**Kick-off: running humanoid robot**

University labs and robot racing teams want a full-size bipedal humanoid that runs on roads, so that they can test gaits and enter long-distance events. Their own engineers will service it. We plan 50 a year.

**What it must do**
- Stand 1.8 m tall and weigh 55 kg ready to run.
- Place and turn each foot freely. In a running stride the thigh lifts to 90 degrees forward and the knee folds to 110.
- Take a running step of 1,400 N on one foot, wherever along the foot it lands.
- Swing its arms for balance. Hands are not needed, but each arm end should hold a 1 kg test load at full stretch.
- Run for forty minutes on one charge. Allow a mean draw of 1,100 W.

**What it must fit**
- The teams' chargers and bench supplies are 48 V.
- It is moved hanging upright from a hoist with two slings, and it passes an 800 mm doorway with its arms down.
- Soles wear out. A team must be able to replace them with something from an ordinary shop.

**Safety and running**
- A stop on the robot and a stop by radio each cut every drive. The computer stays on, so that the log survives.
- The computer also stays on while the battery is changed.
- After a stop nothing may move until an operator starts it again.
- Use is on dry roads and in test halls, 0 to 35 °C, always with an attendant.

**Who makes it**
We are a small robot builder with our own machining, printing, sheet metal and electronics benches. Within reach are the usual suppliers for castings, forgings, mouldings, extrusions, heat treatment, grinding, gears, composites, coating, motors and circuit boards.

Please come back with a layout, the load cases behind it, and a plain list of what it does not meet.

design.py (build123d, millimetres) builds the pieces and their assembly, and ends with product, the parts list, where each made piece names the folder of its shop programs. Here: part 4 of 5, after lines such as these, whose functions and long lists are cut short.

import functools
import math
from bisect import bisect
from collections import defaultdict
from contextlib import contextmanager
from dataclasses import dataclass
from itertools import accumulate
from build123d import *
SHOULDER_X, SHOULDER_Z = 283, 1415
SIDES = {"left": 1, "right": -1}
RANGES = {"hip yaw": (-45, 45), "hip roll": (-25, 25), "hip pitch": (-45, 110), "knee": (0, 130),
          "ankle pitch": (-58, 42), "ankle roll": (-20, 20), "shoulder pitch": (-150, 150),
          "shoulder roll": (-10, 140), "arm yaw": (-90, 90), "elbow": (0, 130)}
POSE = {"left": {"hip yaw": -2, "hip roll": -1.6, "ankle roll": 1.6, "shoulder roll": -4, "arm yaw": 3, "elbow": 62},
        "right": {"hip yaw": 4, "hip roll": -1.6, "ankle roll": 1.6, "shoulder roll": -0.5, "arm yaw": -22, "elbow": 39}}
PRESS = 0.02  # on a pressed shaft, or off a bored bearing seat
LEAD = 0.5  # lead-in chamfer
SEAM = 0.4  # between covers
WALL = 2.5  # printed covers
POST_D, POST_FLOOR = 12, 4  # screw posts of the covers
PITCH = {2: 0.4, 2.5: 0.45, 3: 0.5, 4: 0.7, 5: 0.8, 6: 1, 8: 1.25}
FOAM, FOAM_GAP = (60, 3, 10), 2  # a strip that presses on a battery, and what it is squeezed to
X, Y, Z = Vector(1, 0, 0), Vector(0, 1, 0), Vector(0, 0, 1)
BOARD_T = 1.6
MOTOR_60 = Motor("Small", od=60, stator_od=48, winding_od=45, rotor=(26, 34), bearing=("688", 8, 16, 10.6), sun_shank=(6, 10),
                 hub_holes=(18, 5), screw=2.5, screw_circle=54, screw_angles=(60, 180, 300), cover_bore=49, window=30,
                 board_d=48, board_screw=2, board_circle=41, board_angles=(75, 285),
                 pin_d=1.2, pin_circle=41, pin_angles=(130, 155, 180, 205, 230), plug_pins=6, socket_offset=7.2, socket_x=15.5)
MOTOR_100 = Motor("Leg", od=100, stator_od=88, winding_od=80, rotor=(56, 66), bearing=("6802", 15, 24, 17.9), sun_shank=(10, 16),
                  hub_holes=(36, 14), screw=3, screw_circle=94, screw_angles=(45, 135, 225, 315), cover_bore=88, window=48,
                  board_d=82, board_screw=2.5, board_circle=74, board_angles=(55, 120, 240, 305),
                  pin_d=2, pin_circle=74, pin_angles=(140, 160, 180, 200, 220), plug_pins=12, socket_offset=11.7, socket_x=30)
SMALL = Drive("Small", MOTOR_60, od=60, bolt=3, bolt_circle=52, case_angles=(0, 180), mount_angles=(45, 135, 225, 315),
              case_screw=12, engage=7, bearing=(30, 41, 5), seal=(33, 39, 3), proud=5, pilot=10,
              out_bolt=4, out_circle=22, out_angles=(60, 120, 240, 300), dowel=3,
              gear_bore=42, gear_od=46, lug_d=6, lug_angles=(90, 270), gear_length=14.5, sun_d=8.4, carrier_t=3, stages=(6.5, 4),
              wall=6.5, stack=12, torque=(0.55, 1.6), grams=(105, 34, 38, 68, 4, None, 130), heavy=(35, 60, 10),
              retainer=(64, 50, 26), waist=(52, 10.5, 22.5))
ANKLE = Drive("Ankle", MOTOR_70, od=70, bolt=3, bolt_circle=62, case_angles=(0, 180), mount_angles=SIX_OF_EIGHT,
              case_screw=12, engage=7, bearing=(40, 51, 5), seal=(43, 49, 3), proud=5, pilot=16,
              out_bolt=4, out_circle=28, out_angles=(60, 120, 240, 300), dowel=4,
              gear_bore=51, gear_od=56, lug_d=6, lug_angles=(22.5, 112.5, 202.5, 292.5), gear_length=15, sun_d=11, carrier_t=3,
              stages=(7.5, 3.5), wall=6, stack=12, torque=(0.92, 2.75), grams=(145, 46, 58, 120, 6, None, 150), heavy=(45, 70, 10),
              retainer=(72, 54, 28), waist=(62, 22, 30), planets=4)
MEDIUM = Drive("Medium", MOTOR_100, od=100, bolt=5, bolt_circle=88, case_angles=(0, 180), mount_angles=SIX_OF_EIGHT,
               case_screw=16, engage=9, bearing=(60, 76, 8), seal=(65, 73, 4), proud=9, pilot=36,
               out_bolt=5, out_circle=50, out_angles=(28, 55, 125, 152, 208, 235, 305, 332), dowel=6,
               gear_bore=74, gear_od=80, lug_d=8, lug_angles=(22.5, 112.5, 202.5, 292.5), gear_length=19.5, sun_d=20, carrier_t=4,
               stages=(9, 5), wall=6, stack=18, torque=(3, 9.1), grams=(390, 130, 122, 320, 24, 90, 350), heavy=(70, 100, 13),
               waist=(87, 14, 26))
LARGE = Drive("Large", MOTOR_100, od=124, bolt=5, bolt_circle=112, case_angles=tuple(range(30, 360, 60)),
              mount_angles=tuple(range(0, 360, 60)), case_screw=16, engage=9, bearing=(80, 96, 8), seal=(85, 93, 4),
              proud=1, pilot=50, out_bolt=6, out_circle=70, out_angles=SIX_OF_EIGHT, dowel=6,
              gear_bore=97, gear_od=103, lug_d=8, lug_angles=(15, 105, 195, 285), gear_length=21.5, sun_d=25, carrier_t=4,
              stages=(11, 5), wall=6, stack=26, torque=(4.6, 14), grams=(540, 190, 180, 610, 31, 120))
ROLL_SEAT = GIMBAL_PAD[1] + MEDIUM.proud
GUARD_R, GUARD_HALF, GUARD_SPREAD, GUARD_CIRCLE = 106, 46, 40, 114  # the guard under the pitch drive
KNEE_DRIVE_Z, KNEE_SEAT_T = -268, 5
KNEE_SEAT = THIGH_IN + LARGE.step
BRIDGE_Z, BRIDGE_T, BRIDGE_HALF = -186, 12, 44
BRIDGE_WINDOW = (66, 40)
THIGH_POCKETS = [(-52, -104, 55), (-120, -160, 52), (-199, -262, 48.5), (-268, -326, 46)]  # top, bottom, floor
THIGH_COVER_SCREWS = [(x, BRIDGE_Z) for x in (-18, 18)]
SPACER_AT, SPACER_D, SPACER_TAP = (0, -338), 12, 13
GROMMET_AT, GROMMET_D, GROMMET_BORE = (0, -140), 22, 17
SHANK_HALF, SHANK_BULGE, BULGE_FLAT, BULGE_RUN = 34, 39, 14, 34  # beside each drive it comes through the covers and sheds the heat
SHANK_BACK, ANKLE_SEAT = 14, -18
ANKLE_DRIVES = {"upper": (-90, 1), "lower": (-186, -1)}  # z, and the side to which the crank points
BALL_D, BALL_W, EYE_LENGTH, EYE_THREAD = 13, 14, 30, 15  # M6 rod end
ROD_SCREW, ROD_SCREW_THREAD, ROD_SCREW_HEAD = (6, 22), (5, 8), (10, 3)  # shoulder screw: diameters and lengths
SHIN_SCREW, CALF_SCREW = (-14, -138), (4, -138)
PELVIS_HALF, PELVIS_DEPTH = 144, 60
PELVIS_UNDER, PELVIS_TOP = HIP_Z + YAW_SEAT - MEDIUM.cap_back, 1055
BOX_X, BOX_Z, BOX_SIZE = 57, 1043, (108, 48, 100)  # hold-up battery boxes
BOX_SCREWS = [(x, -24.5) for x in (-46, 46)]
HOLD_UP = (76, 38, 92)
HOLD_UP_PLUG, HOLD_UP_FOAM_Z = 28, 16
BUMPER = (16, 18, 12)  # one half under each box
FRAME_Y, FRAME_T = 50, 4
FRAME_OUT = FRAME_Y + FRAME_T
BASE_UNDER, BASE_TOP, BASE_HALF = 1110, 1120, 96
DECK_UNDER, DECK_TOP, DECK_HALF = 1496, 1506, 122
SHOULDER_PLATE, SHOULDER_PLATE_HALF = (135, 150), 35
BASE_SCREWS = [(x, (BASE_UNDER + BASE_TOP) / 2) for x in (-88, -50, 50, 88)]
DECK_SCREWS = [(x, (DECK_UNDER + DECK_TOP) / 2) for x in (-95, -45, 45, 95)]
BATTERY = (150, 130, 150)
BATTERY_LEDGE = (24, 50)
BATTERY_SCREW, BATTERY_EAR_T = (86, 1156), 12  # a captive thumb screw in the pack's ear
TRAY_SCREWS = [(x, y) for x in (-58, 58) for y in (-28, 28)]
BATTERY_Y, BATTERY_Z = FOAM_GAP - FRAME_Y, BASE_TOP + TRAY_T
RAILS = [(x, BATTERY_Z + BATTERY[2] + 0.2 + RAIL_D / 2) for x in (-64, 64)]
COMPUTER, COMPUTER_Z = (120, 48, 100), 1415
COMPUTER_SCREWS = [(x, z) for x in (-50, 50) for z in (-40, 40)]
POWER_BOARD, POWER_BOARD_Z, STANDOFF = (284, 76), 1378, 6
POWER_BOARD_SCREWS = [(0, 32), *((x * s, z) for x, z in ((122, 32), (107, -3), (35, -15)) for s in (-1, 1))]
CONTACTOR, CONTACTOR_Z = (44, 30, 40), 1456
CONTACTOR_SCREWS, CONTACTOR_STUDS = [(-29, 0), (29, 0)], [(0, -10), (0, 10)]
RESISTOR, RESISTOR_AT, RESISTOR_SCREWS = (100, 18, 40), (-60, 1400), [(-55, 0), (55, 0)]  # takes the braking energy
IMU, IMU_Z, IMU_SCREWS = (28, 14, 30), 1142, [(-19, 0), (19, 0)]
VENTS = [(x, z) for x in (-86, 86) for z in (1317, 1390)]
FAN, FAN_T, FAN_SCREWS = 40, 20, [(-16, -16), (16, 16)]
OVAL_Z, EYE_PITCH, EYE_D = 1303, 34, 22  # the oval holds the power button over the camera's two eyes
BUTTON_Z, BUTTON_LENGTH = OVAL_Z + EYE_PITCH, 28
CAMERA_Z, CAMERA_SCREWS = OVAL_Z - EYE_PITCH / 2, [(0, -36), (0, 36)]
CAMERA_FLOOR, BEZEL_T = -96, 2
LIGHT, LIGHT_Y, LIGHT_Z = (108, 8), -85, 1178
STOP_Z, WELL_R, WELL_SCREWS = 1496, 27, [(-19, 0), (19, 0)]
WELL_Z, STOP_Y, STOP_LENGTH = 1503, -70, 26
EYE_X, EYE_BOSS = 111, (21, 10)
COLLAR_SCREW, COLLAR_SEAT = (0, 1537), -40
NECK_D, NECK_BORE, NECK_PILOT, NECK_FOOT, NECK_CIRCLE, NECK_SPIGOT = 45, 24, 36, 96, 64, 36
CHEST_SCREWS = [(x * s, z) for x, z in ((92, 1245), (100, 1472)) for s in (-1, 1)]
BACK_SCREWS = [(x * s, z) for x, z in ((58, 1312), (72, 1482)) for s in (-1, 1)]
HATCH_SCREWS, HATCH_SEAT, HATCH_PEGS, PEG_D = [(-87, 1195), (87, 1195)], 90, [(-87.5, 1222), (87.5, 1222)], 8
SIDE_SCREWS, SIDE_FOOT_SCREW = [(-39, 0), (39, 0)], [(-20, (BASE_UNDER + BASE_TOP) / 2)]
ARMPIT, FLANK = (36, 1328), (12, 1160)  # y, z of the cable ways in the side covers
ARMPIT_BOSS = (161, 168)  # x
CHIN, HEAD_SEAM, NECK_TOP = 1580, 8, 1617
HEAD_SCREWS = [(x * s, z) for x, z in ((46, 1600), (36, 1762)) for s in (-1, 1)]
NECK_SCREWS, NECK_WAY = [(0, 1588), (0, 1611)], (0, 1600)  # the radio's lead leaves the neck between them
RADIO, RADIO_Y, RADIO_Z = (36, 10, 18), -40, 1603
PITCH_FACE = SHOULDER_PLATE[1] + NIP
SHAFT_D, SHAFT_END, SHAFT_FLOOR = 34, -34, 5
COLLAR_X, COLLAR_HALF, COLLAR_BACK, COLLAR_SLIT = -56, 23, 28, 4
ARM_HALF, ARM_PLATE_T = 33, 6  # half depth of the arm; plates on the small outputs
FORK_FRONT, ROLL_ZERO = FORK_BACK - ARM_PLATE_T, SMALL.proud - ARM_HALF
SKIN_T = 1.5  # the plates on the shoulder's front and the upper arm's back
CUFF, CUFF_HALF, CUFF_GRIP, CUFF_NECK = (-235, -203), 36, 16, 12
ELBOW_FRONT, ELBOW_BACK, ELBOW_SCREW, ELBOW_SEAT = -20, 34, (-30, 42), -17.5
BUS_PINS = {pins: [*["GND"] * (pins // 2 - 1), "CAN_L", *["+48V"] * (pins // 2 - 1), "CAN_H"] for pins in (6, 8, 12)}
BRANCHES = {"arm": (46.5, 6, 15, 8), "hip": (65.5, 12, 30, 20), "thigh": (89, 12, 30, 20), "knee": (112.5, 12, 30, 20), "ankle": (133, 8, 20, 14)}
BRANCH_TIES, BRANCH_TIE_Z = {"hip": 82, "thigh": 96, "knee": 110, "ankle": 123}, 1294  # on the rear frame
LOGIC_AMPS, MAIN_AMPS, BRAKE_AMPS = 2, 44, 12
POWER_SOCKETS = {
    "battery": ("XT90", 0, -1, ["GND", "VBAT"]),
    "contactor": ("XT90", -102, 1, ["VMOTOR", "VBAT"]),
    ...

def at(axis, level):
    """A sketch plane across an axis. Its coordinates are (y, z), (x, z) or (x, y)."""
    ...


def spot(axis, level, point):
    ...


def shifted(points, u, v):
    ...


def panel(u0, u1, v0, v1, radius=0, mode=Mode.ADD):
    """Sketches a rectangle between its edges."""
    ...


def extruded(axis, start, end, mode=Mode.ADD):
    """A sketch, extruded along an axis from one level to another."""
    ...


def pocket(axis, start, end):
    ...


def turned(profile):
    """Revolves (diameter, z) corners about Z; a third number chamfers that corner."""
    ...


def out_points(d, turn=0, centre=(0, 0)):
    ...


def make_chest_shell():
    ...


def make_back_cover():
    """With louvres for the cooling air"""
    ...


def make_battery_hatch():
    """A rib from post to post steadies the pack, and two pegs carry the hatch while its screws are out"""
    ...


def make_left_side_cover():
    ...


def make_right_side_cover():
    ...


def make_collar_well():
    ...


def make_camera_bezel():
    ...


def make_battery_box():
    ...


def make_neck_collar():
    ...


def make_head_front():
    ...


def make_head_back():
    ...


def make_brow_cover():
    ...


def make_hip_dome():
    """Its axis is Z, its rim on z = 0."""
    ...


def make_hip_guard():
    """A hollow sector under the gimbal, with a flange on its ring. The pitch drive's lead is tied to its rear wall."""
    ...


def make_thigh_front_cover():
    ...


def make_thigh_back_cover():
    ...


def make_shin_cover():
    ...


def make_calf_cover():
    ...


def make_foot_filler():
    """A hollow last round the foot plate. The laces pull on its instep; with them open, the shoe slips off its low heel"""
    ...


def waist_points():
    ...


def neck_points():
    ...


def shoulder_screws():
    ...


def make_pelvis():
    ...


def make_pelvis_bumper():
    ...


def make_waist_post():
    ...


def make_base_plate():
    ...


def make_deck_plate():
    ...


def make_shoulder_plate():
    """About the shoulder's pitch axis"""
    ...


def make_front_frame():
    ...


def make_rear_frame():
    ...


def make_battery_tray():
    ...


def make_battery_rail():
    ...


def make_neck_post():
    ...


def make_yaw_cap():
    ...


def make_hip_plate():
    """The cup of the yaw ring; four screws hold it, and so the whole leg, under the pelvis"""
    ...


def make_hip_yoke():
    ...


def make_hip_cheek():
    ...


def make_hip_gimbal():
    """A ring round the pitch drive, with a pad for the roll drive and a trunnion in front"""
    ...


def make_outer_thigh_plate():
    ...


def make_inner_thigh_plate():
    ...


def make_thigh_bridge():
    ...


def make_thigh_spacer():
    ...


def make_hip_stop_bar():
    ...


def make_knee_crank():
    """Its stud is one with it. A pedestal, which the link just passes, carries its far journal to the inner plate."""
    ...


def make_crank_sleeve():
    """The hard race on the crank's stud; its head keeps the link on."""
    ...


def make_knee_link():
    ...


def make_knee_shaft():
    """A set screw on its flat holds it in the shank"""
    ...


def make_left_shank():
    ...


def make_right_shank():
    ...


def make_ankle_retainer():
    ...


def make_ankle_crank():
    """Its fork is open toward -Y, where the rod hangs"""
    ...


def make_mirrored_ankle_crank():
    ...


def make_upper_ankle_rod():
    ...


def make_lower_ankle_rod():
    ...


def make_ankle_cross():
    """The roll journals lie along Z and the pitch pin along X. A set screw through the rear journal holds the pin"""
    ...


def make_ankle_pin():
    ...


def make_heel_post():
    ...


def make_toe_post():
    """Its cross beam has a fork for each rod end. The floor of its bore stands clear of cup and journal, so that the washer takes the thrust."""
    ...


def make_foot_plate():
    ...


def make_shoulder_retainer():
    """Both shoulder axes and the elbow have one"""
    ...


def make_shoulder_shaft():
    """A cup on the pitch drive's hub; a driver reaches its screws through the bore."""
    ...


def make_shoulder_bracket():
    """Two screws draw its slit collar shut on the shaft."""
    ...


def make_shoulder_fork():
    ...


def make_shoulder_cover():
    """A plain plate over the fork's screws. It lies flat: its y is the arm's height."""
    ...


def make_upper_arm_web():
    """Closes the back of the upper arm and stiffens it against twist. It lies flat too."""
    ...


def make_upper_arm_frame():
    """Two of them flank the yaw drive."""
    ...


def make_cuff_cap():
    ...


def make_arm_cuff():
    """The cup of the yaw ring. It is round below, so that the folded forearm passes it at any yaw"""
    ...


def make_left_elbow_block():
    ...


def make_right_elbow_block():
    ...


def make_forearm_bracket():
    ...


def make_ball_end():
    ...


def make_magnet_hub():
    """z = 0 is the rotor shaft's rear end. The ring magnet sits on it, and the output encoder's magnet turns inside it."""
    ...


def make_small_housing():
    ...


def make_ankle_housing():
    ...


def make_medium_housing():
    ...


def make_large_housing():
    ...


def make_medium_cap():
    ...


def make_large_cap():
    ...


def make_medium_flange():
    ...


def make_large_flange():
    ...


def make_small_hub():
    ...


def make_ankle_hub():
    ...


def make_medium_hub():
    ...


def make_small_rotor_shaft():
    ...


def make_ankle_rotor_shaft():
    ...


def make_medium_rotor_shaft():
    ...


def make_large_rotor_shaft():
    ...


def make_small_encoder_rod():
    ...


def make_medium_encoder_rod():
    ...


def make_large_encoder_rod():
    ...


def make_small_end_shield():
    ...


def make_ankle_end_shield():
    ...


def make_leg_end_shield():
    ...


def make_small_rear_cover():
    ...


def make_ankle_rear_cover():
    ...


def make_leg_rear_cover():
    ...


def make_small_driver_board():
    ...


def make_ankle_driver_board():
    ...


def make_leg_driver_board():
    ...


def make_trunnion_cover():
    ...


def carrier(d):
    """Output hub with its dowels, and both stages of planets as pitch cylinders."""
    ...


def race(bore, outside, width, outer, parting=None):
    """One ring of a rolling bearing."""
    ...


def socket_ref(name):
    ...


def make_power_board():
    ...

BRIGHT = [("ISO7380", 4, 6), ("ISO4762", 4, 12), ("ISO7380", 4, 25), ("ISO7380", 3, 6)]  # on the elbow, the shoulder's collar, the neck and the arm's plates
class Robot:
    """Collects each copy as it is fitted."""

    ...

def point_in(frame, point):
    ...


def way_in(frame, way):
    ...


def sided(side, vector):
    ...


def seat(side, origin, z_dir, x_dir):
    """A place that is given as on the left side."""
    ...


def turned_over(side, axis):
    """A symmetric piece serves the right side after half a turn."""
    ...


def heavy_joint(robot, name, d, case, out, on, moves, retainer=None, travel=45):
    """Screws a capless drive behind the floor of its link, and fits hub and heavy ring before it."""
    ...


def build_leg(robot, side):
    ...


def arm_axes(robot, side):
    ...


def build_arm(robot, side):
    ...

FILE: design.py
def build_frame(robot):
    """The torso's frame on the pelvis, with what lies between its plates."""
    here, plate_screw = Location(), ("ISO7380", 5, 12)
    robot.put("Waist post", "torso", Pos(Z=PELVIS_TOP), Z, 50)
    robot.put("Base plate", "torso", here, Z)
    robot.screws(("ISO4762", 6, 70), "torso", here, "+z", BASE_UNDER + 3.5, waist_points(), 80)
    robot.put("Battery tray", "torso", Pos(Z=BASE_TOP), Z)
    robot.screws(("ISO7380", 4, 10), "torso", here, "+z", BATTERY_Z, TRAY_SCREWS)
    robot.put("Front frame", "torso", Location(at("y", -FRAME_Y)), -Y)
    robot.screws(plate_screw, "torso", here, "-y", -FRAME_OUT, BASE_SCREWS)
    robot.step([robot.copy("Battery rail", "torso", seat("left", (x, 0, z), Y, X)) for x, z in RAILS], Y)
    robot.screws(plate_screw, "torso", here, "-y", -FRAME_OUT, RAILS)
    for z in (40, BATTERY[2] - 40):
        robot.put("Foam strip", "torso", Pos(0, -FRAME_Y, BATTERY_Z + z) * Rot(Z=180), Y, 130, glue="Front frame-1")
    robot.put("Computer", "torso", Pos(0, -FRAME_Y, COMPUTER_Z) * Rot(Z=180), Y)
    robot.screws(("ISO7380", 4, 10), "torso", here, "-y", -FRAME_OUT, shifted(COMPUTER_SCREWS, 0, COMPUTER_Z))
    for side in SIDES:
        arm_axes(robot, side)
        place, shoulder = seat(side, (PITCH_FACE - SMALL.proud, 0, SHOULDER_Z), X, -Z), f"{side} shoulder"
        with robot.aside(f"{side} shoulder plate"):
            robot.put("Shoulder plate", "torso", Pos(Z=SHOULDER_Z) * turned_over(side, Z))
            heavy_joint(robot, f"{side} shoulder pitch", SMALL, place, place, "torso", shoulder, ("Shoulder retainer", place))
            robot.put("Shoulder shaft", shoulder, place * Pos(Z=SMALL.proud), sided(side, X))
            robot.screws(("ISO4762", 4, 20), shoulder, place, "+z", SMALL.proud + SHAFT_FLOOR, out_points(SMALL), 115)
        robot.step([f"@{side} shoulder plate"], Y)
    with robot.aside("deck"):
        deck = robot.put("Deck plate", "torso", here)
        robot.put("Neck post", "torso", here, Z)
        robot.screws(("ISO4762", 5, 20), "torso", here, "-z", DECK_UNDER, neck_points())
        robot.put("Neck collar", "torso", here, Z, 100, glue=deck)
        robot.screws(BRIGHT[2], "torso", here, "-y", COLLAR_SEAT, [COLLAR_SCREW], 35)
        robot.step([robot.copy("Lifting eye", "torso", Pos(x, 0, DECK_TOP + EYE_BOSS[1])) for x in (-EYE_X, EYE_X)], Z)
    robot.step(["@deck"], Z)
    robot.screws(plate_screw, "torso", here, "-y", -FRAME_OUT, DECK_SCREWS + shoulder_screws())
    with robot.aside("rear frame"):
        robot.put("Rear frame", "torso", Location(at("y", FRAME_OUT)))
        robot.put("Brake resistor", "torso", Pos(spot("y", FRAME_Y, RESISTOR_AT)), -Y)
        robot.screws(("ISO7380", 3, 8), "torso", here, "-y", FRAME_Y - POST_FLOOR, shifted(RESISTOR_SCREWS, *RESISTOR_AT))
    robot.step(["@rear frame"], Y, 40)
    robot.screws(plate_screw, "torso", here, "+y", FRAME_OUT, BASE_SCREWS + DECK_SCREWS + RAILS + shoulder_screws())


def build_electronics(robot):
    here, ear = Location(), FRAME_OUT + POST_FLOOR
    for x, z in VENTS:
        robot.put("Fan", "torso", Pos(x, -FRAME_OUT, z), -Y)
        robot.screws(("ISO7380", 3, 25), "torso", here, "-y", -FRAME_OUT - FAN_T, shifted(FAN_SCREWS, x, z))
    for piece, z, screws in (("Depth camera", CAMERA_Z, CAMERA_SCREWS), ("Inertial unit", IMU_Z, IMU_SCREWS)):
        robot.put(piece, "torso", Pos(0, -FRAME_OUT, z), -Y)
        robot.screws(("ISO7380", 3, 8), "torso", here, "-y", -ear, shifted(screws, 0, z))
    with robot.aside("well"):
        robot.put("Collar well", "torso", here)
        robot.put("Stop button", "torso", seat("left", (0, STOP_Y, STOP_Z), -Y, X), -Y, 70)
        robot.put("Stop button nut", "torso", seat("left", (0, STOP_Y + POST_FLOOR, STOP_Z), Y, X), Y)
    robot.step(["@well"], -Y)
    robot.screws(("ISO7380", 3, 8), "torso", here, "-y", -ear, shifted(WELL_SCREWS, 0, STOP_Z))
    robot.put("Contactor", "torso", Pos(0, FRAME_OUT, CONTACTOR_Z) * Rot(Z=180), Y)
    robot.screws(("ISO7380", 4, 8), "torso", here, "+y", ear, shifted(CONTACTOR_SCREWS, 0, CONTACTOR_Z))
    board = seat("left", (0, FRAME_OUT + STANDOFF, POWER_BOARD_Z), Y, -X)
    robot.step([robot.copy("Board spacer", "torso", board * Pos(*p, -STANDOFF)) for p in POWER_BOARD_SCREWS], Y)
    robot.put("Power board", "torso", board, Y)
    robot.screws(("ISO7380", 3, 12), "torso", board, "+z", BOARD_T, POWER_BOARD_SCREWS)


def build_head(robot):
    here = Location()
    with robot.aside("face"):
        face = robot.put("Head front", "torso", here)
        robot.put("Brow cover", "torso", here, (Z - Y).normalized(), glue=face)
        robot.put("Ranging radio", "torso", Pos(0, RADIO_Y, RADIO_Z), -Y, glue=face)
    robot.step(["@face"], -Y, 60)
    robot.put("Head back", "torso", here, Y, 60)
    robot.screws(("TAPPING", 2.9, 13), "torso", here, "+y", HEAD_SEAM + POST_FLOOR, HEAD_SCREWS, 80)
    robot.screws(("ISO4762", 5, 10), "torso", here, "+y", NECK_SPIGOT / 2 + POST_FLOOR, NECK_SCREWS, 45)


def build_robot():
    robot, here, cover_screw = Robot(), Location(), ("ISO4762", 4, 10)
    robot.put("Pelvis", "torso", here)
    for side in SIDES:
        build_leg(robot, side)
    build_frame(robot)
    build_electronics(robot)
    wire_torso(robot)
    for side, way in SIDES.items():
        heads, box = "+x" if way > 0 else "-x", Pos(way * BOX_X, -PELVIS_DEPTH, BOX_Z)
        with robot.aside(f"{side} hold-up battery"):
            shell = robot.put("Battery box", "torso", box)
            robot.put("Pelvis bumper", "torso", box * Pos(way * (BUMPER[0] / 2 + SEAM / 2 - BOX_X), 12 - BOX_SIZE[1], -BOX_SIZE[2] / 2 - BUMPER[2]), -Z, glue=shell)
            robot.put("Foam strip", "torso", box * Pos(0, -HOLD_UP[1] - FOAM_GAP, HOLD_UP_FOAM_Z) * Rot(Z=180), Y, 45, glue=shell)
            robot.put("Hold-up battery", "torso", box, Y, 45)
        robot.step([f"@{side} hold-up battery"], -Y)
        robot.screws(cover_screw, "torso", box, "-y", -POST_FLOOR, BOX_SCREWS, 60)
        with robot.aside(f"{side} side cover"):
            cover = robot.put(f"{side.capitalize()} side cover", "torso", here)
            robot.put("Grommet", "torso", seat(side, (ARMPIT_BOSS[0], *ARMPIT), X, Y), -X * way, press=cover)
        robot.step([f"@{side} side cover"], X * way, 260)
        robot.screws(cover_screw, "torso", here, heads, way * (SHOULDER_PLATE[1] + POST_FLOOR), shifted(SIDE_SCREWS, 0, SHOULDER_Z), 55)
        robot.screws(cover_screw, "torso", here, heads, way * (BASE_HALF + POST_FLOOR), SIDE_FOOT_SCREW, 35)
        build_arm(robot, side)
        for wire in (wire_arm, wire_leg, wire_hold_up):
            wire(robot, side)
    build_head(robot)
    with robot.aside("chest"):
        shell = robot.put("Chest shell", "torso", here)
        inserts = [robot.copy("Threaded insert", "torso", seat("left", (x, -FRAME_OUT, z), Y, X)) for x, z in CHEST_SCREWS]
        robot.step(inserts, Y)
        robot.press(*((insert, shell) for insert in inserts))  # they are pressed in hot
        robot.put("Camera bezel", "torso", Pos(Z=OVAL_Z), -Y, glue=shell)
        robot.put("Power button", "torso", seat("left", (0, CAMERA_FLOOR - BEZEL_T, BUTTON_Z), -Y, X), -Y, 40)
        robot.put("Power button nut", "torso", seat("left", (0, CAMERA_FLOOR + WALL, BUTTON_Z), Y, X), Y)
        robot.put("Status light", "torso", Pos(0, LIGHT_Y, LIGHT_Z), -Y, glue=shell)
    robot.step(["@chest"], -Y, 110)
    robot.screws(cover_screw, "torso", here, "+y", -FRAME_Y, CHEST_SCREWS, 120)
    robot.put("Main battery", "torso", Pos(0, BATTERY_Y, BATTERY_Z), Y, 150)
    robot.put("Thumb screw", "torso", seat("left", spot("y", FRAME_OUT + BATTERY_EAR_T, BATTERY_SCREW), Y, X), Y)
    wire_battery(robot)
    robot.put("Back cover", "torso", here, Y, 120)
    robot.screws(("ISO4762", 4, 8), "torso", here, "+y", FRAME_OUT + POST_FLOOR, BACK_SCREWS, 65)
    with robot.aside("hatch"):
        hatch = robot.put("Battery hatch", "torso", here)
        for x, z in HATCH_SCREWS:
            robot.put("Foam strip", "torso", Pos(x / 2, BATTERY_Y + BATTERY[1] + FOAM_GAP, z), -Y, 40, glue=hatch)
    robot.step(["@hatch"], Y, 120)
    robot.screws(("ISO4762", 4, 40), "torso", here, "+y", HATCH_SEAT, HATCH_SCREWS, 65)
    for side in SIDES:
        thigh, shank, foot = (f"{side} {link}" for link in ("thigh", "shank", "foot"))
        for piece, way, heads in (("Thigh front cover", -1, "-y"), ("Thigh back cover", 1, "+y")):
            robot.put(piece, thigh, robot.frames[thigh], way_in(robot.frames[thigh], Y * way), 40)
            robot.screws(("ISO4762", 3, 10), thigh, robot.frames[thigh], heads, way * (BRIDGE_HALF + POST_FLOOR), THIGH_COVER_SCREWS, 30)
        for piece, way, screw in (("Shin cover", -1, SHIN_SCREW), ("Calf cover", 1, CALF_SCREW)):
            robot.put(piece, shank, robot.frames[shank], way_in(robot.frames[shank], Y * way), 65)
            for edge, heads in ((-1, "-x"), (1, "+x")):
                robot.screws(("ISO7380", 3, 8), shank, robot.frames[shank], heads, edge * (SHANK_HALF + 3), [screw], 12)
        robot.put("Running shoe", foot, robot.frames[foot], way_in(robot.frames[foot], Vector(0, -2, -1).normalized()), 140)  # laced shut round the last
    return robot


# ================================================================ Wiring
# Rails:
#   VBAT    48 V, 23 A mean, 150 A peak: main battery, with its 60 A time-lag fuse, to the power board and on to the contactor.
#           The branches peak in turn; the computer keeps their sum under 44 A rms, and each under its own lasting current.
#   VMOTOR  48 V behind the contactor, through a 58 V blade fuse for each branch. At peak torque and half speed, for 0.1 s in a stride of 0.7 s:
#           hip pitch and knee 52 A, 20 rms, each on 30 A; hip yaw and roll 31 A each, on 30 A; ankle 27 A, 10 rms, on 20 A;
#           each arm drive 8 A, on 15 A for the four
#   +12V    5 A from the board's converter, which either hold-up battery also feeds: computer, and through it the status light
#   AUX     12 V behind a 2 A fuse: fans, radio, stop loop and contactor coil
#   CHARGE  28.7 V, 0.2 A for each hold-up battery, from the main battery while the robot is on
#   5 V     from the computer: depth camera, inertial unit
# Each motor, its thermistor and both its encoders are on the driver board in that drive; there are no brakes.
# A branch carries power and CAN from driver to driver: hip (yaw, roll), thigh (hip pitch), knee, ankle (lower, upper), arm (pitch, roll, yaw, elbow).
# The power button enables the converter; without it nothing runs and no battery is drained.
# Stop button, radio stop and the brake resistor's thermostat lie in series with the contactor's coil: each cuts the drives and leaves the computer on.
# After a stop or a pack change the board's supervisor keeps the contactor open until the computer gives a new start,
# and closes it only if the precharge has brought VMOTOR up within half a second.
# Braking charges the main battery; when that is full or cut off, a chopper holds VMOTOR at 57 V with the brake resistor: 12 A and 690 W,
# behind a 15 A fuse. Above 58 V the drivers brake in their own windings. The supervisor opens the contactor if the chopper conducts for
# 2 s in any 10, and the thermostat does so without it.
TIE_MOUNT, MAIN_WIRE = (16, 12, 5), "8 mm2"
BUNDLE, PAIR_D = {6: 5.4, 8: 6.4, 12: 8}, 1.8  # across a braided bundle, by its plug's pins, and across a twisted CAN pair


def make_tie_mount():
    """The cable lies along X."""
    with BuildPart() as part:
        with extruded("z", 0, TIE_MOUNT[2]):
            RectangleRounded(*TIE_MOUNT[:2], 2)
        with pocket("y", -TIE_MOUNT[1], TIE_MOUNT[1]):
            panel(-2.6, 2.6, 1.2, 3.2)
    return part.part


def make_grommet():
    with BuildPart() as part:
        turned([(GROMMET_BORE, -2, 1), (GROMMET_D + 4, -2), (GROMMET_D + 4, 0), (GROMMET_D + 4 * PRESS, 0), (GROMMET_D + 4 * PRESS, 7, LEAD), (GROMMET_BORE, 7, 1)])
    return part.part


class Harness:
    """One harness, laid after whatever was fitted last."""

    def __init__(self, robot, name):
        self.robot, self.words = robot, {"name": name.capitalize(), "ends": {}, "holds": {}, "runs": [], "wires": []}
        robot.harnesses.append(self.words)

    def add(self, kind, **words):
        name = f"{kind[:-1]}{len(self.words[kind]) + 1}"
        self.words[kind][name] = words
        return name

    def board(self, socket):
        return self.add("ends", board="Power board-1", ref=socket_ref(socket), out=Z * POWER_SOCKETS[socket][2], keyed="by length and a numbered sleeve")

    def drive(self, unit, way, **more):
        """That one of a driver's two sockets which lies further along way; with exit, the plug has an angled boot."""
        unit = self.robot.units[unit]
        return self.add("ends", board=unit["board"], ref="J1" if way_in(unit["place"], Y).dot(way) > 0 else "J2", keyed="both are alike", **more)

    def end(self, on, by, place, out, row, **more):
        return self.add("ends", on=on, by=by, at=Vector(place), out=out, row=row, **more)

    def tie(self, on, place, along):
        return self.add("holds", tie=on, at=Vector(place), along=along)

    def mount(self, on, link, place, up, along, d):
        """A tie mount for a bundle of diameter d. It is bonded as soon as its piece is fitted, while that lies open."""
        mount = self.robot.put("Tie mount", link, Location(Plane(place, x_dir=along, z_dir=up)), up, 6, glue=on)
        self.robot.bring_forward(on)
        return self.tie(mount, Vector(place) + up * (TIE_MOUNT[2] + d / 2), along)

    def run(self, *via, **words):
        self.words["runs"].append({"via": via, **words})
        self.words["after"] = self.robot.order[-1]["put"][-1]

    def wires(self, a, b, nets, size, amps, far_nets=None, first_pin=1):
        """Pin for pin; each CAN bus is a twisted pair. Crimp housings take thin-walled PTFE wire."""
        pairs = defaultdict(list)
        for k, (net, far) in enumerate(zip(nets, far_nets or nets)):
            name, pins = net if net == far else f"{net}>{far}", (str(k + first_pin), str(k + 1))
            if colour := {"_H": "yellow", "_L": "green"}.get(net[-2:]):
                pairs[net[:-2]].append([name, *pins, colour, 0.05])
            else:
                kind = f"{size} {'black' if net == 'GND' else 'red'} {'silicone' if size == MAIN_WIRE else 'PTFE'}"
                self.words["wires"].append([name, f"{a}.{pins[0]}", f"{b}.{pins[1]}", kind, amps])
        for cores in pairs.values():
            self.words.setdefault("cables", []).append({"kind": "2x0.14 twisted pair PTFE flex", "d": PAIR_D, "from": a, "to": b, "cores": cores})

    def bus(self, branch, *via, share=1, socket=None, cover="braid"):
        """The last run of a drive's lead, and its power and CAN wires. share: of the branch's current, which each pole's wires divide."""
        _, pins, _, amps = BRANCHES[branch]
        self.run(*via, **({"cover": cover} if cover else {}))
        self.wires(*self.words["ends"], POWER_SOCKETS[socket][3] if socket else BUS_PINS[pins], "AWG18",
                   round(share * amps / (pins // 2 - 1), 1), BUS_PINS[pins])


def copy_on(side, piece):
    return f"{piece}-{list(SIDES).index(side) + 1}"

def wire_leg(robot, side):
    yoke, thigh, shank = (robot.frames[f"{side} {link}"] for link in ("hip yoke", "thigh", "shank"))
    outward, on_pelvis, on_frame = sided(side, X), ("Pelvis-1", "torso"), ("Rear frame-1", "torso")

    def p(x, y, z, frame=Location()):
        return point_in(frame, sided(side, (x, y, z)))

    def branch(name):
        h = Harness(robot, f"{side} {name} feed")
        return h, h.board(f"{side} {name}"), h.mount(*on_frame, p(BRANCH_TIES[name], FRAME_OUT, BRANCH_TIE_Z), Y, -Z, BUNDLE[BRANCHES[name][1]])

    def on_link(on, link, place, up, along, d):
        frame = robot.frames[f"{side} {link}"]
        return h.mount(on, f"{side} {link}", p(*place, frame), way_in(frame, sided(side, up)), way_in(frame, sided(side, along)), d)

    def in_thigh(piece, place, up):
        return on_link(copy_on(side, piece), "thigh", place, up, -Z, thin)

    def on_drive(name, link, place, up, along, piece="cover"):
        """A tie mount on a drive takes the pull off its plug."""
        return on_link(robot.units[f"{side} {name}"][piece], link, place, up, along, thick)

    def round_roll(angle, y):
        up = X.rotate(Axis.Y, angle)
        return on_drive("hip roll", "hip yoke", up * MEDIUM.od / 2 + Y * y, up, up.cross(-Y), "housing")

    roll_back, knee_back, thick, thin = ROLL_SEAT - MEDIUM.back, KNEE_SEAT - LARGE.back, BUNDLE[12], BUNDLE[8]
    h, start, top = branch("hip")
    h.bus("hip", start, 48, top, 340, p(102, 62, 1222), p(108, 44, 1182), p(126, 37, 1150), p(137, 52, 1114), p(130, 86, 1086), p(104, 90, 1079),
          h.drive(f"{side} hip yaw", outward), socket=f"{side} hip")
    h = Harness(robot, f"{side} hip yaw to roll")
    h.bus("hip", h.drive(f"{side} hip yaw", -outward), 120, p(66, 84, 1072), p(48, 78, 1050), h.mount(*on_pelvis, p(78, PELVIS_DEPTH, 1028), Y, outward, thick),
          255, p(122, 110, 1040), p(96, 170, 1030), on_drive("hip roll", "hip yoke", (10, roll_back, 30), Y, -Z), 140,
          p(32, roll_back + 14, -2, yoke), p(62, roll_back + 20, 4, yoke), p(80, roll_back + 6, 10, yoke), h.drive(f"{side} hip roll", Z), share=0.6)
    h, start, top = branch("thigh")
    belt = h.mount(*on_pelvis, p(PELVIS_HALF, 35, PELVIS_TOP - 11), outward, (Y - 1.5 * Z).normalized(), thick)
    radial = (-Z).rotate(Axis.X, GUARD_SPREAD)
    guard = on_link(copy_on(side, "Hip guard"), "hip gimbal", X * 30 + radial * 80, X.cross(radial), X * 0.6 - radial * 0.8, thick)
    h.bus("thigh", start, 44, top, 280, p(112, 60, 1226), p(114, 35, 1185), p(130, 25, 1151), p(150, 25, 1100), belt,
          230, p(160, 100, 990), round_roll(-10, 136), 60, round_roll(45, 136), 135, p(8, 118, -76, yoke), p(8, 84, -76, yoke), guard, 38,
          h.drive(f"{side} hip pitch", -Z), socket=f"{side} thigh")
    h, start, top = branch("knee")
    belt = h.mount(*on_pelvis, p(PELVIS_HALF, 12, PELVIS_TOP - 10), outward, -Z, thick)
    h.run(start, 44, top, 280, p(121, 58, 1232), p(119, 26, 1188), p(132, 13, 1152), p(151, 10, 1110), belt, cover="braid")
    h.bus("knee", belt, 580, p(170, 14, 926), p(200, 10, 815), p(242, -2, 670), p(226, -10, 575),
          on_drive("knee", "thigh", (knee_back, -12, KNEE_DRIVE_Z - 6), X, Z), 175, p(knee_back + 9, 26, KNEE_DRIVE_Z + 22, thigh),
          p(knee_back + 9, 76, KNEE_DRIVE_Z, thigh), p(knee_back, 74, KNEE_DRIVE_Z - 26, thigh), h.drive(f"{side} knee", Z), socket=f"{side} knee", cover="spiral")
    h, start, top = branch("ankle")
    floor, upper = THIGH_POCKETS[1][2], ANKLE_DRIVES["upper"][0]
    belt = h.mount(*on_pelvis, p(PELVIS_HALF, -12, PELVIS_TOP - 10), outward, -Z, thin)
    bridge = in_thigh("Thigh bridge", (-16, BRIDGE_WINDOW[1] / 2, BRIDGE_Z), -Y)
    h.run(start, 45, top, 285, p(134, 54, 1245), p(128, 15, 1200), p(130, -2, 1156), p(149, -10, 1110), belt, cover="braid")
    h.run(belt, 445, p(167, -10, 926), p(190, -4, 815), p(floor + 24, 0, GROMMET_AT[1] + 4, thigh), p(floor, *GROMMET_AT, thigh),
          p(0, 10, -150, thigh), bridge, cover="spiral")
    before_spacer = p(-28, -SPACER_D, SPACER_AT[1], thigh)  # where the calf cannot pinch the lead
    knee = h.tie(f"{side.capitalize()} shank-1", p(25, SHANK_BACK + 8.5, -43, shank), way_in(shank, -Z - 0.28 * Y))
    h.run(bridge, 110, in_thigh("Inner thigh plate", (-THIGH_POCKETS[3][2], 40, -284), X), 232, before_spacer, p(8, 26, 16, shank), knee, cover="braid")
    in_waist = p(ANKLE.waist[0] / 2 + 3, ANKLE_SEAT - ANKLE.cap_back + sum(ANKLE.waist[1:]) / 2, upper, shank)  # so it passes the upper drive
    h.bus("ankle", knee, 135, in_waist, p(28, 24, upper - 32, shank), p(14, 42, upper - 44, shank), h.drive(f"{side} lower ankle", outward),
          socket=f"{side} ankle", cover=None)
    h = Harness(robot, f"{side} ankle jumper")
    h.bus("ankle", h.drive(f"{side} lower ankle", -outward), 60, p(-30, 38, upper - 48, shank), h.drive(f"{side} upper ankle", -outward), share=0.5, cover=None)


def wire_arm(robot, side):
    shoulder, arm, elbow = (robot.frames[f"{side} {link}"] for link in ("shoulder", "upper arm", "elbow block"))
    outward, d = sided(side, X), BUNDLE[6]

    def p(x, y, z, frame=Location()):
        return point_in(frame, sided(side, (x, y, z)))

    def on_back(on, link, place, along):
        frame = robot.frames[f"{side} {link}"]
        return h.mount(on, f"{side} {link}", p(*place, frame), way_in(frame, Y), way_in(frame, sided(side, along)), d)

    h = Harness(robot, f"{side} shoulder pitch to roll")
    h.bus("arm", h.drive(f"{side} shoulder pitch", -Y), 105, p(88, 8, 1345), h.mount("Rear frame-1", "torso", p(124, FRAME_Y, ARMPIT[1]), -Y, outward, d),
          225, p(164, *ARMPIT), p(215, 38, 1318), p(230, 42, 1345), p(210, 40, 1385),
          on_back(copy_on(side, "Shoulder bracket"), "shoulder", (COLLAR_X + 5, COLLAR_BACK, -12), (0.87, 0, 0.5)), 21, h.drive(f"{side} shoulder roll", -Z), share=0.75)
    h = Harness(robot, f"{side} shoulder roll to yaw")
    h.bus("arm", h.drive(f"{side} shoulder roll", Z), 85, p(-50, 42, 19, shoulder), p(-36, 52, 28, shoulder),
          on_back(robot.units[f"{side} shoulder roll"]["cover"], "shoulder", (-8, ROLL_ZERO - SMALL.back, 8), (0.8, 0, -0.6)), 115, p(14, 52, -35, arm),
          on_back(copy_on(side, "Upper arm web"), "upper arm", (8, ARM_HALF + SKIN_T, -90), -Z), 85, p(10, 54, -134, arm), h.drive(f"{side} arm yaw", outward), share=0.5)
    h = Harness(robot, f"{side} arm yaw to elbow")
    h.bus("arm", h.drive(f"{side} arm yaw", -outward), 95, p(-22, 54, -172, arm), p(-38, 44, -196, arm),
          on_back(copy_on(side, "Cuff cap"), "upper arm", (-16, ARM_HALF, CUFF[1] - 5.5), X), 170, p(28, 50, -208, arm), p(48, 54, -232, arm), p(28, 52, 28, elbow),
          on_back(f"{side.capitalize()} elbow block-1", "elbow block", (-16, ELBOW_BACK, 30), -X), 125, p(-40, 52, 16, elbow), p(0, 64, 6, elbow),
          h.drive(f"{side} elbow", Z), share=0.4)


def wire_torso(robot):
    rear, under, studs = COMPUTER[1] - FRAME_Y, COMPUTER_Z - COMPUTER[2] / 2, FRAME_OUT + CONTACTOR[1]

    def lead(socket, size, amps, length, points, *end, cover="sleeve", tied=(), **more):
        """tied: the piece under which it is tied, the place, and its way from there."""
        h = Harness(robot, socket)
        a, b = h.board(socket), h.end(*end, **more)
        onward = [h.mount(tied[0], "torso", tied[1], -Z, -Y, 2.2), *tied[2:]] if tied else []
        h.run(a, length, *points, *onward, b, cover=cover)
        h.wires(a, b, POWER_SOCKETS[socket][3], size, amps)

    h = Harness(robot, "contactor")
    start = h.board("contactor")
    for pin, (net, (_, z)) in enumerate(zip(POWER_SOCKETS["contactor"][3], CONTACTOR_STUDS), 1):
        lug = h.end("Contactor-1", "ring M5", (0, studs, CONTACTOR_Z + z), -X, Y)
        h.run(start, 115 + z // 2, (-80 - z / 2, 74, CONTACTOR_Z + 4 + z / 2), lug)
        h.wires(start, lug, [net], MAIN_WIRE, MAIN_AMPS - LOGIC_AMPS, first_pin=pin)
    lead("coil", "AWG24", 0.3, 40, [(-33, 70, 1438)], "Contactor-1", "lead", (-CONTACTOR[0] / 2, 72, CONTACTOR_Z - 12), -X, Y, cover="twisted")
    lead("stop button", "AWG24", 0.3, 105, [(-54, 54, 1440), (-52, 36, 1474)], "Stop button-1", "lead", (0, STOP_Y + STOP_LENGTH, STOP_Z - 5), Y, X,
         cover="twisted", tied=["Deck plate-1", (-50, 14, DECK_UNDER), 85, (-24, -14, 1484)], pitch=6)
    for socket, size, amps in (("brake resistor", "AWG16", BRAKE_AMPS), ("brake thermostat", "AWG24", 0.3)):
        x = POWER_SOCKETS[socket][1]
        lead(socket, size, amps, 55, [(x, 52, 1440)], "Brake resistor-1", "lead", (x, FRAME_Y - RESISTOR[1] / 2 - 2, RESISTOR_AT[1] + RESISTOR[2] / 2), Z, X,
             cover="twisted")
    lead("start", "AWG26", 0.05, 110, [(48, 54, 1446), (30, 30, 1456)], "Computer-1", "JST GH 3", (6, rear, 1452), Y, X)
    lead("power button", "AWG26", 0.01, 110, [(-15, 54, 1322), (-15, 14, 1346)], "Power button-1", "JST PH 2",
         (0, CAMERA_FLOOR - BEZEL_T + BUTTON_LENGTH, BUTTON_Z), Y, X,
         tied=["Computer-1", (-15, -18, under), 110, (-15, -40, 1340), (-14, -22, 1318), (-8, -24, 1338), (0, -FRAME_Y, BUTTON_Z)])
    lead("computer", "AWG20", 2, 105, [(68, 54, 1444), (40, 34, 1436)], "Computer-1", "Micro-Fit 2x2", (25, rear, 1430), Y, X)
    lead("buses", "AWG26", 0.05, 120, [(94, 54, 1446), (66, 32, 1454)], "Computer-1", "JST GH 8", (42, rear, 1452), Y, X)
    lead("radio", "AWG26", 0.3, 275, [(51, 54, 1440), (20, 28, 1462), (0, 4, 1492), (0, 4, 1584), (0, -14, NECK_WAY[1])],
         "Ranging radio-1", "JST GH 6", (0, RADIO_Y, NECK_WAY[1]), Y, X)
    for side, way in SIDES.items():
        h, early = Harness(robot, f"{side} arm feed"), {"after": "@deck"} if way * RESISTOR_AT[0] > 0 else {}  # the brake resistor will hide this socket
        h.bus("arm", h.board(f"{side} arm"), 150, (way * 44, 54, 1312), (way * 57, 24, 1316), (way * 80, 8, 1350),
              h.drive(f"{side} shoulder pitch", Y, **early), socket=f"{side} arm")
        h = Harness(robot, f"{side} fans")
        start, fork = h.board(f"{side} fans"), h.mount("Computer-1", "torso", (way * 44, -18, under), -Z, -Y, 3.4)
        h.run(start, 110, (way * 25, 54, 1322), (way * 38, 14, 1346), fork, cover="sleeve")
        for k, z in enumerate(z for x, z in VENTS if x * way > 0):
            x = way * VENTS[-1][0]
            fan = h.end(f"Fan-{VENTS.index((x, z)) + 1}", "lead", (x - way * FAN / 2, -FRAME_OUT - 14, z), -X * way, Y)
            h.run(fork, 90 + 15 * k, (way * 44, -FRAME_Y, 1342), (way * 48, -FRAME_OUT - 14, (z + 1350) / 2), fan, cover="twisted")
            h.wires(start, fan, ["AUX", "GND"], "AWG26", 0.15, first_pin=2 * k + 1)
    h = Harness(robot, "depth camera")
    a, b = h.end("Computer-1", "USB-C", (0, -14, under), -Z, X), h.end("Depth camera-1", "USB-C", (0, -FRAME_OUT, CAMERA_Z), Y, X)
    h.run(a, 78, (0, 2, 1308), b)
    h.words["cables"] = [{"kind": "USB cable", "d": 3.2, "from": a, "to": b, "amps": 0.6}]
    for name, way, nets, end in (("Inertial unit", -1, ["+5V", "GND", "IMU_H", "IMU_L"], ((0, -FRAME_OUT - 7, IMU_Z + IMU[2] / 2), Z)),
                                 ("Status light", 1, ["LIGHT", "GND"], ((40, LIGHT_Y, LIGHT_Z), Y))):
        h, plug = Harness(robot, name), f"JST GH {len(nets)}"
        a, b = h.end("Computer-1", plug, (way * 26, -36, under), -Z, X), h.end(f"{name}-1", plug, *end, X)
        h.run(a, 100, (way * 34, -50, 1312), h.mount("Front frame-1", "torso", (way * 40, -FRAME_OUT, 1272), -Y, -Z, 3.2), 125,
              (way * 24, -62, 1210), b, cover="sleeve")
        h.wires(a, b, nets, "AWG26", 0.1)


def wire_hold_up(robot, side):
    h, socket = Harness(robot, f"{side} hold-up battery"), f"{side} hold-up"
    plug = (BOX_X + HOLD_UP_PLUG, 8 - PELVIS_DEPTH - HOLD_UP[1], BOX_Z + HOLD_UP[2] / 2)
    a, b = h.board(socket), h.end(copy_on(side, "Hold-up battery"), "XT30", sided(side, plug), Z, X, keyed="by length")
    points = (35, 64, 1310), (36, 50, 1297), (66, 20, 1294), (100, -10, 1230), (124, -14, 1172), (136, -40, 1145), (108, -84, 1128)
    h.run(a, 395, *(sided(side, point) for point in points), b, cover="braid")
    h.wires(a, b, POWER_SOCKETS[socket][3], "AWG20", 2.5)


def wire_battery(robot):
    h = Harness(robot, "main battery")
    ledge = (0, BATTERY_Y + BATTERY[1] - BATTERY_LEDGE[0] / 2, BATTERY_Z + BATTERY[2] - BATTERY_LEDGE[1])
    a, b = h.board("battery"), h.end("Main battery-1", "XT90", ledge, Z, X)
    h.run(a, 90, b)
    h.wires(a, b, POWER_SOCKETS["battery"][3], MAIN_WIRE, MAIN_AMPS)


# ================================================================ Parts list
BLACK, CLEAR_ANODISED, BLACK_PAINT, SILVER = "#1b1b1d anodised aluminium", "aluminium", "#141416 paint", "#c9cccf paint"
AL6061, AL7075, STEEL = "aluminium 6061-T6", "aluminium 7075-T6", "alloy steel 42CrMo4"
DRIVES = (SMALL, ANKLE, MEDIUM, LARGE)
MADE = {
    ("PA12", SILVER): ["Chest shell", "Back cover", "Battery hatch", "Brow cover"],
    ("PA12", "#e6e7e8 paint"): ["Camera bezel"],
    ("PA12", "#26282a paint"): ["Battery box"],
    ("PA12", BLACK_PAINT): ["Left side cover", "Right side cover", "Collar well", "Head front", "Head back", "Neck collar",
                            "Hip dome", "Hip guard", "Thigh front cover", "Thigh back cover", "Shin cover", "Calf cover"],
    ("PA12", "white plastic"): ["Foot filler"],
    (AL7075, BLACK): ["Pelvis", "Yaw cap", "Hip plate", "Hip yoke", "Hip cheek", "Hip gimbal", "Outer thigh plate", "Inner thigh plate",
                      "Thigh bridge", "Thigh spacer", "Knee crank", "Knee link", "Left shank", "Right shank", "Ankle crank",
                      "Mirrored ankle crank", "Ankle retainer", "Shoulder retainer", "Hip stop bar", "Medium hub", "Ankle housing", "Ankle hub",
                      "Heel post", "Toe post", "Foot plate", "Shoulder shaft", "Shoulder bracket", "Forearm bracket", "Trunnion cover",
                      *(f"{size} {piece}" for size in ("Medium", "Large") for piece in ("housing", "cap", "flange"))],
    (AL7075, CLEAR_ANODISED): ["Small housing", "Small hub"],
    (AL6061, BLACK): ["Waist post", "Neck post", "Upper arm frame", "Left elbow block", "Right elbow block",
                      "Leg end shield", "Leg rear cover", "Ankle end shield", "Ankle rear cover"],
    (AL6061, CLEAR_ANODISED): ["Base plate", "Deck plate", "Shoulder plate", "Front frame", "Rear frame", "Battery rail",
                               "Small end shield", "Small rear cover", "Magnet hub"],
    (AL7075, "#a8a8a2 anodised aluminium"): ["Shoulder fork", "Cuff cap", "Arm cuff"],
    ("aluminium 5052-H32", "#a8a8a2 anodised aluminium"): ["Shoulder cover"],
    ("aluminium 5052-H32", "#4a4a48 anodised aluminium"): ["Upper arm web"],
    ("aluminium 5052-H32", "aluminium"): ["Battery tray"],
    (STEEL, "steel"): ["Crank sleeve", "Ankle cross", "Ankle pin"],
    (STEEL, "blackened steel"): ["Knee shaft", "Upper ankle rod", "Lower ankle rod", *(f"{d.name} rotor shaft" for d in DRIVES)],
    ("stainless steel 304", "stainless steel"): [f"{d.name} encoder rod" for d in DRIVES if not d.motor.kin],
    ("rubber NR", "black rubber"): ["Ball end", "Pelvis bumper"],
    ("FR4", "green plastic"): ["Small driver board", "Ankle driver board", "Leg driver board", "Power board"],
}


def thread(size, start, end, male=False, pitch=None):
    return {"male": male, "d": size, "pitch": pitch or PITCH[size], "from": start, "to": end}


def unit(name, finish, material, grams, *threads):
    return {"bought": name, "finish": finish, "material": material, "grams": grams, **({"threads": threads} if threads else {})}


def parts_list(robot):
    pieces = {name: {"folder": name.lower().replace(" ", "_"), "material": material, "finish": finish}
              for (material, finish), names in MADE.items() for name in names}
    for d in DRIVES:
        motor = f"frameless brushless motor {d.motor.stator_od} x {d.stack}, 48 V, {d.torque[0]} N m rated, {d.torque[1]} N m peak, with thermistor and key"
        gears = f"planetary reducer set {d.gear_od}, two stages of {d.planets} planets, {d.ratio:g}:1, steel gears on 7075 carriers, with shank pinion"
        tapped = [thread(d.out_bolt, (*p, d.carrier_face), (*p, d.bearing_back - d.carrier_t)) for p in out_points(d)]
        pieces |= {f"{d.name} stator": unit(motor, "copper", "steel", d.grams[0]), f"{d.name} rotor": unit(motor, "steel", "steel", d.grams[1]),
                   f"{d.name} ring gear": unit(gears, "blackened steel", "steel", d.grams[2]),
                   f"{d.name} carrier": unit(gears, "steel", "steel", d.grams[3], *tapped),
                   f"{d.name} sun gear": unit(gears, "steel", "steel", d.grams[4])}
    for d in (MEDIUM, LARGE):
        bearing = "crossed roller bearing {} x {} x {}, sealed".format(*d.bearing)
        pieces |= {f"{d.name} output bearing inner ring": unit(bearing, "steel", "steel", d.grams[5] / 2),
                   f"{d.name} output bearing outer ring": unit(bearing, "steel", "steel", d.grams[5] / 2),
                   f"{d.name} lip seal": unit("shaft seal {} x {} x {} NBR".format(*d.seal), "black rubber", "rubber NBR", d.seal[0] // 15)}
    for m in (MOTOR_60, MOTOR_100):
        pieces[f"{m.name} wave spring"] = unit(f"wave spring washer for a {m.bearing[2]} mm bearing seat, 2 high when free", "steel", "spring steel", 0.3)
    for half in ("inner", "outer"):
        pieces |= {f"{d.name} heavy bearing {half} ring": unit("crossed roller bearing {} x {} x {}, sealed".format(*d.heavy), "steel", "steel", d.grams[6] / 2)
                   for d in DRIVES if d.heavy}
        pieces |= {f"Bearing {size} {half} ring": {"bought": f"BEARING {size}"} for size in ("688", "6802", "6805", "6902")}
    for name, kind in robot.screw_kinds.items():
        pieces[name] = {"bought": f"{kind[0]} {name.split()[-1]}", "finish": "zinc steel" if kind in BRIGHT else "blackened steel"}
    rod_end = "rod end M6 female, high misalignment, 14 wide"
    return pieces | {
        "Rotor encoder magnet": unit("encoder ring magnet 20 x 6 x 2, four poles on its rim", "steel", "steel", 4),
        "Output encoder magnet": unit("encoder disc magnet 3 x 2, NdFeB, diametral", "steel", "steel", 0.1),
        "Ankle needle bearing": unit("full-complement drawn cup needle bearing 10 x 14 x 10", "steel", "steel", 5),
        "Link needle bearing": unit("full-complement drawn cup needle bearing 14 x 20 x 12", "steel", "steel", 12),
        "Knee needle bearing": unit("full-complement drawn cup needle bearing 20 x 26 x 12", "blackened steel", "steel", 16),
        "Crank needle bearing": unit("needle bearing HK2512", "blackened steel", "steel", 20),
        "Crank inner ring": unit("needle bearing inner ring LR 20 x 25 x 12.5", "steel", "steel", 16),
        "Thrust washer": unit("PTFE-lined thrust washer 20 x 36 x 1.5", "blackened steel", "steel", 8),
        "Ankle thrust washer": unit("PTFE-lined thrust washer 10 x 20 x 1.5", "blackened steel", "steel", 2.6),
        "Foam strip": unit("self-adhesive EPDM foam strip 60 x 10 x 3", "black rubber", "foam", 0.3),
        "Gap pad": unit("self-adhesive thermal pad 20 x 44 x 3.5, 5 W/(m K)", "#7d8fb0 plastic", "silicone", 8),
        "Knee lever pin": unit("hardened and ground pin 14 h6 x 28", "steel", "steel", 33),
        "Knee stop pin": unit("hardened dowel pin DIN 6325 10 x 80", "steel", "steel", 49),
        "Rod end screw": unit("low-head shoulder screw 6 g6 x 22, M5 x 8, 12.9, with locking patch", "blackened steel", "steel", 8,
                              thread(ROD_SCREW_THREAD[0], (0, 0, -ROD_SCREW[1]), (0, 0, -ROD_SCREW[1] - ROD_SCREW_THREAD[1]), True)),
        "Rod end eye": unit(rod_end, "blackened steel", "steel", 16, thread(6, (0, 0, EYE_LENGTH), (0, 0, EYE_LENGTH - EYE_THREAD))),
        "Rod end ball": unit(rod_end, "steel", "steel", 7),
        "Jam nut": {"bought": "ISO4035 M6", "finish": "blackened steel"},
        "Thumb screw": unit("captive knurled thumb screw M4 x 16", "zinc steel", "steel", 8, thread(4, (0, 0, -8), (0, 0, -16), True)),
        "Threaded insert": {"bought": "INSERT M4x8"},
        "Tie mount": unit("cable tie mount 16 x 12, for bonding", "black plastic", "PA6", 0.9),
        "Grommet": unit("cable bush 22 x 17", "black rubber", "rubber EPDM", 3),
        "Board spacer": unit("spacer 6 x 3.2 x 6", "white plastic", "PA6", 0.2),
        "Lifting eye": unit("lifting eye bolt DIN 580 M8", "zinc steel", "steel", 55, thread(8, (0, 0, 0), (0, 0, -13), True)),
        "Forearm tube": unit("carbon fibre tube 32 x 28 x 151", "#141416 plastic", "carbon fibre", 47),
        "Running shoe": unit("running shoe, size 35, 220 inside, laced", "white fabric", "foam", 230),
        "Main battery": unit("lithium-ion battery 13S5P 48 V 25 Ah with protection board, 60 A time-lag fuse and thermistor", "#2a3440 plastic", "ABS", 5300),
        "Hold-up battery": unit("lithium-ion battery 7S1P 25 V 3.5 Ah with protection board and thermistor", "#2a3440 plastic", "ABS", 400),
        "Computer": unit("motion computer 12 V 45 W with five CAN ports, a lamp output and a start line", "dark grey paint", "aluminium", 750,
                         *(thread(4, (x, 0, z), (x, -8, z)) for x, z in COMPUTER_SCREWS)),
        "Depth camera": unit("depth camera, USB-C, 5 V 3 W", "black plastic", "aluminium", 85),
        "Inertial unit": unit("inertial measurement unit, 5 V 0.5 W", "#d96a1e paint", "aluminium", 30),
        "Ranging radio": unit("UWB ranging and radio stop receiver with relay, 12 V 1 W", "white plastic", "ABS", 18),
        "Status light": unit("LED light bar 12 V 1 W", "#4f8fe0 plastic", "PC", 10),
        "Fan": unit("fan 40 x 20, 12 V 1.5 W", "black plastic", "PBT", 28),
        "Contactor": unit("DC contactor 100 A 72 V, coil 12 V 3 W", "black plastic", "PA6", 130),
        "Stop button": unit("emergency stop switch 16 mm, latching, normally closed, 30 V 3 A, with leads", "#b0202a plastic", "PA6", 20,
                            thread(16, (0, 0, -1), (0, 0, -STOP_LENGTH), True, 1)),
        "Power button": unit("push-button switch 22 mm, latching, 125 V 1 A", "stainless steel", "steel", 25,
                             thread(EYE_D, (0, 0, -1), (0, 0, -BUTTON_LENGTH), True, 1)),
        "Power button nut": unit("panel nut M22 x 1", "steel", "steel", 4, thread(EYE_D, (0, 0, 0), (0, 0, 3), pitch=1)),
        "Brake resistor": unit("aluminium-housed brake resistor 4.7 ohm 150 W, 750 W for 5 s, with 120 C thermostat, normally closed, and leads",
                               "aluminium", "aluminium", 180),
        "Stop button nut": unit("panel nut M16 x 1", "black plastic", "PA6", 1, thread(16, (0, 0, 0), (0, 0, 4), pitch=1)),
    }


def stance(**angles):
    """Joint values for angles from the straight stance; each is one number for both sides, or left and right."""
    return {f"{side} {name}": (pair[k] if isinstance(pair, tuple) else pair) - POSE[side].get(name, 0)
            for name in RANGES if (pair := angles.get(name.replace(" ", "_"))) is not None for k, side in enumerate(SIDES)}


def stride(left_leads):
    """The two moments of a running step: knee lifted, and leg reaching."""
    moments = [dict(hip_pitch=(62, -8), knee=(100, 22), ankle_pitch=(5, 18), shoulder_pitch=(-35, 40), elbow=(75, 100)),
               dict(hip_pitch=(36, -26), knee=(28, 62), ankle_pitch=(-4, -36), shoulder_pitch=(-45, 50), elbow=(70, 105))]
    return [{"move": stance(**{name: pair if left_leads else pair[::-1] for name, pair in moment.items()}), "seconds": 0.4} for moment in moments]


SHOW = [{"move": stance(hip_yaw=(30, 0), hip_roll=(20, 0), ankle_roll=(-16, 0), hip_pitch=(35, 0), knee=(60, 0),
                        shoulder_roll=95, arm_yaw=70, elbow=90), "seconds": 1.2},
        {"move": stance(hip_yaw=0, hip_roll=0, ankle_roll=0, shoulder_roll=8, arm_yaw=-10), "seconds": 0.8},
        *stride(True), *stride(False), *stride(True), *stride(False),
        {"move": {f"{side} {name}": 0 for side in SIDES for name in RANGES}, "seconds": 0.8}]

if __name__ == "__main__":
    robot = build_robot()

    def copies(name, piece):
        return [place * piece for place in robot.places[name]]

    assembly = Compound(children=[
        *copies("Ankle crank", make_ankle_crank()),  # Ankle crank
        *copies("Ankle cross", make_ankle_cross()),  # Ankle cross
        *copies("Ankle driver board", make_ankle_driver_board()),  # Ankle driver board
        *copies("Ankle end shield", make_ankle_end_shield()),  # Ankle end shield
        *copies("Ankle housing", make_ankle_housing()),  # Ankle housing
        *copies("Ankle hub", make_ankle_hub()),  # Ankle hub
        *copies("Ankle pin", make_ankle_pin()),  # Ankle pin
        *copies("Ankle rear cover", make_ankle_rear_cover()),  # Ankle rear cover
        *copies("Ankle retainer", make_ankle_retainer()),  # Ankle retainer
        *copies("Ankle rotor shaft", make_ankle_rotor_shaft()),  # Ankle rotor shaft
        *copies("Arm cuff", make_arm_cuff()),  # Arm cuff
        *copies("Back cover", make_back_cover()),  # Back cover
        *copies("Ball end", make_ball_end()),  # Ball end
        *copies("Base plate", make_base_plate()),  # Base plate
        *copies("Battery box", make_battery_box()),  # Battery box
        *copies("Battery hatch", make_battery_hatch()),  # Battery hatch
        *copies("Battery rail", make_battery_rail()),  # Battery rail
        *copies("Battery tray", make_battery_tray()),  # Battery tray
        *copies("Brow cover", make_brow_cover()),  # Brow cover
        *copies("Calf cover", make_calf_cover()),  # Calf cover
        *copies("Camera bezel", make_camera_bezel()),  # Camera bezel
        *copies("Chest shell", make_chest_shell()),  # Chest shell
        *copies("Collar well", make_collar_well()),  # Collar well
        *copies("Crank sleeve", make_crank_sleeve()),  # Crank sleeve
        *copies("Cuff cap", make_cuff_cap()),  # Cuff cap
        *copies("Deck plate", make_deck_plate()),  # Deck plate
        *copies("Foot filler", make_foot_filler()),  # Foot filler
        *copies("Foot plate", make_foot_plate()),  # Foot plate
        *copies("Forearm bracket", make_forearm_bracket()),  # Forearm bracket
        *copies("Front frame", make_front_frame()),  # Front frame
        *copies("Head back", make_head_back()),  # Head back
        *copies("Head front", make_head_front()),  # Head front
        *copies("Heel post", make_heel_post()),  # Heel post
        *copies("Hip cheek", make_hip_cheek()),  # Hip cheek
        *copies("Hip dome", make_hip_dome()),  # Hip dome
        *copies("Hip gimbal", make_hip_gimbal()),  # Hip gimbal
        *copies("Hip guard", make_hip_guard()),  # Hip guard
        *copies("Hip plate", make_hip_plate()),  # Hip plate
        *copies("Hip stop bar", make_hip_stop_bar()),  # Hip stop bar
        *copies("Hip yoke", make_hip_yoke()),  # Hip yoke
        *copies("Inner thigh plate", make_inner_thigh_plate()),  # Inner thigh plate
        *copies("Knee crank", make_knee_crank()),  # Knee crank
        *copies("Knee link", make_knee_link()),  # Knee link
        *copies("Knee shaft", make_knee_shaft()),  # Knee shaft
        *copies("Large cap", make_large_cap()),  # Large cap
        *copies("Large encoder rod", make_large_encoder_rod()),  # Large encoder rod
        *copies("Large flange", make_large_flange()),  # Large flange
        *copies("Large housing", make_large_housing()),  # Large housing
        *copies("Large rotor shaft", make_large_rotor_shaft()),  # Large rotor shaft
        *copies("Left elbow block", make_left_elbow_block()),  # Left elbow block
        *copies("Left shank", make_left_shank()),  # Left shank
        *copies("Left side cover", make_left_side_cover()),  # Left side cover
        *copies("Leg driver board", make_leg_driver_board()),  # Leg driver board
        *copies("Leg end shield", make_leg_end_shield()),  # Leg end shield
        *copies("Leg rear cover", make_leg_rear_cover()),  # Leg rear cover
        *copies("Lower ankle rod", make_lower_ankle_rod()),  # Lower ankle rod
        *copies("Magnet hub", make_magnet_hub()),  # Magnet hub
        *copies("Medium cap", make_medium_cap()),  # Medium cap
        *copies("Medium encoder rod", make_medium_encoder_rod()),  # Medium encoder rod
        *copies("Medium flange", make_medium_flange()),  # Medium flange
        *copies("Medium housing", make_medium_housing()),  # Medium housing
        *copies("Medium hub", make_medium_hub()),  # Medium hub
        *copies("Medium rotor shaft", make_medium_rotor_shaft()),  # Medium rotor shaft
        *copies("Mirrored ankle crank", make_mirrored_ankle_crank()),  # Mirrored ankle crank
        *copies("Neck collar", make_neck_collar()),  # Neck collar
        *copies("Neck post", make_neck_post()),  # Neck post
        *copies("Outer thigh plate", make_outer_thigh_plate()),  # Outer thigh plate
        *copies("Pelvis", make_pelvis()),  # Pelvis
        *copies("Pelvis bumper", make_pelvis_bumper()),  # Pelvis bumper
        *copies("Power board", make_power_board()),  # Power board
        *copies("Rear frame", make_rear_frame()),  # Rear frame
        *copies("Right elbow block", make_right_elbow_block()),  # Right elbow block
        *copies("Right shank", make_right_shank()),  # Right shank
        *copies("Right side cover", make_right_side_cover()),  # Right side cover
        *copies("Shin cover", make_shin_cover()),  # Shin cover
        *copies("Shoulder bracket", make_shoulder_bracket()),  # Shoulder bracket
        *copies("Shoulder cover", make_shoulder_cover()),  # Shoulder cover
        *copies("Shoulder fork", make_shoulder_fork()),  # Shoulder fork
        *copies("Shoulder plate", make_shoulder_plate()),  # Shoulder plate
        *copies("Shoulder retainer", make_shoulder_retainer()),  # Shoulder retainer
        *copies("Shoulder shaft", make_shoulder_shaft()),  # Shoulder shaft
        *copies("Small driver board", make_small_driver_board()),  # Small driver board
        *copies("Small encoder rod", make_small_encoder_rod()),  # Small encoder rod
        *copies("Small end shield", make_small_end_shield()),  # Small end shield
        *copies("Small housing", make_small_housing()),  # Small housing
        *copies("Small hub", make_small_hub()),  # Small hub
        *copies("Small rear cover", make_small_rear_cover()),  # Small rear cover
        *copies("Small rotor shaft", make_small_rotor_shaft()),  # Small rotor shaft
        *copies("Thigh back cover", make_thigh_back_cover()),  # Thigh back cover
        *copies("Thigh bridge", make_thigh_bridge()),  # Thigh bridge
        *copies("Thigh front cover", make_thigh_front_cover()),  # Thigh front cover
        *copies("Thigh spacer", make_thigh_spacer()),  # Thigh spacer
        *copies("Toe post", make_toe_post()),  # Toe post
        *copies("Trunnion cover", make_trunnion_cover()),  # Trunnion cover
        *copies("Upper ankle rod", make_upper_ankle_rod()),  # Upper ankle rod
        *copies("Upper arm frame", make_upper_arm_frame()),  # Upper arm frame
        *copies("Upper arm web", make_upper_arm_web()),  # Upper arm web
        *copies("Waist post", make_waist_post()),  # Waist post
        *copies("Yaw cap", make_yaw_cap()),  # Yaw cap
        *copies("Ankle carrier", carrier(ANKLE)),  # Ankle carrier
        *copies("Ankle heavy bearing inner ring", race(*ANKLE.heavy, False)),  # Ankle heavy bearing inner ring
        *copies("Ankle heavy bearing outer ring", race(*ANKLE.heavy, True)),  # Ankle heavy bearing outer ring
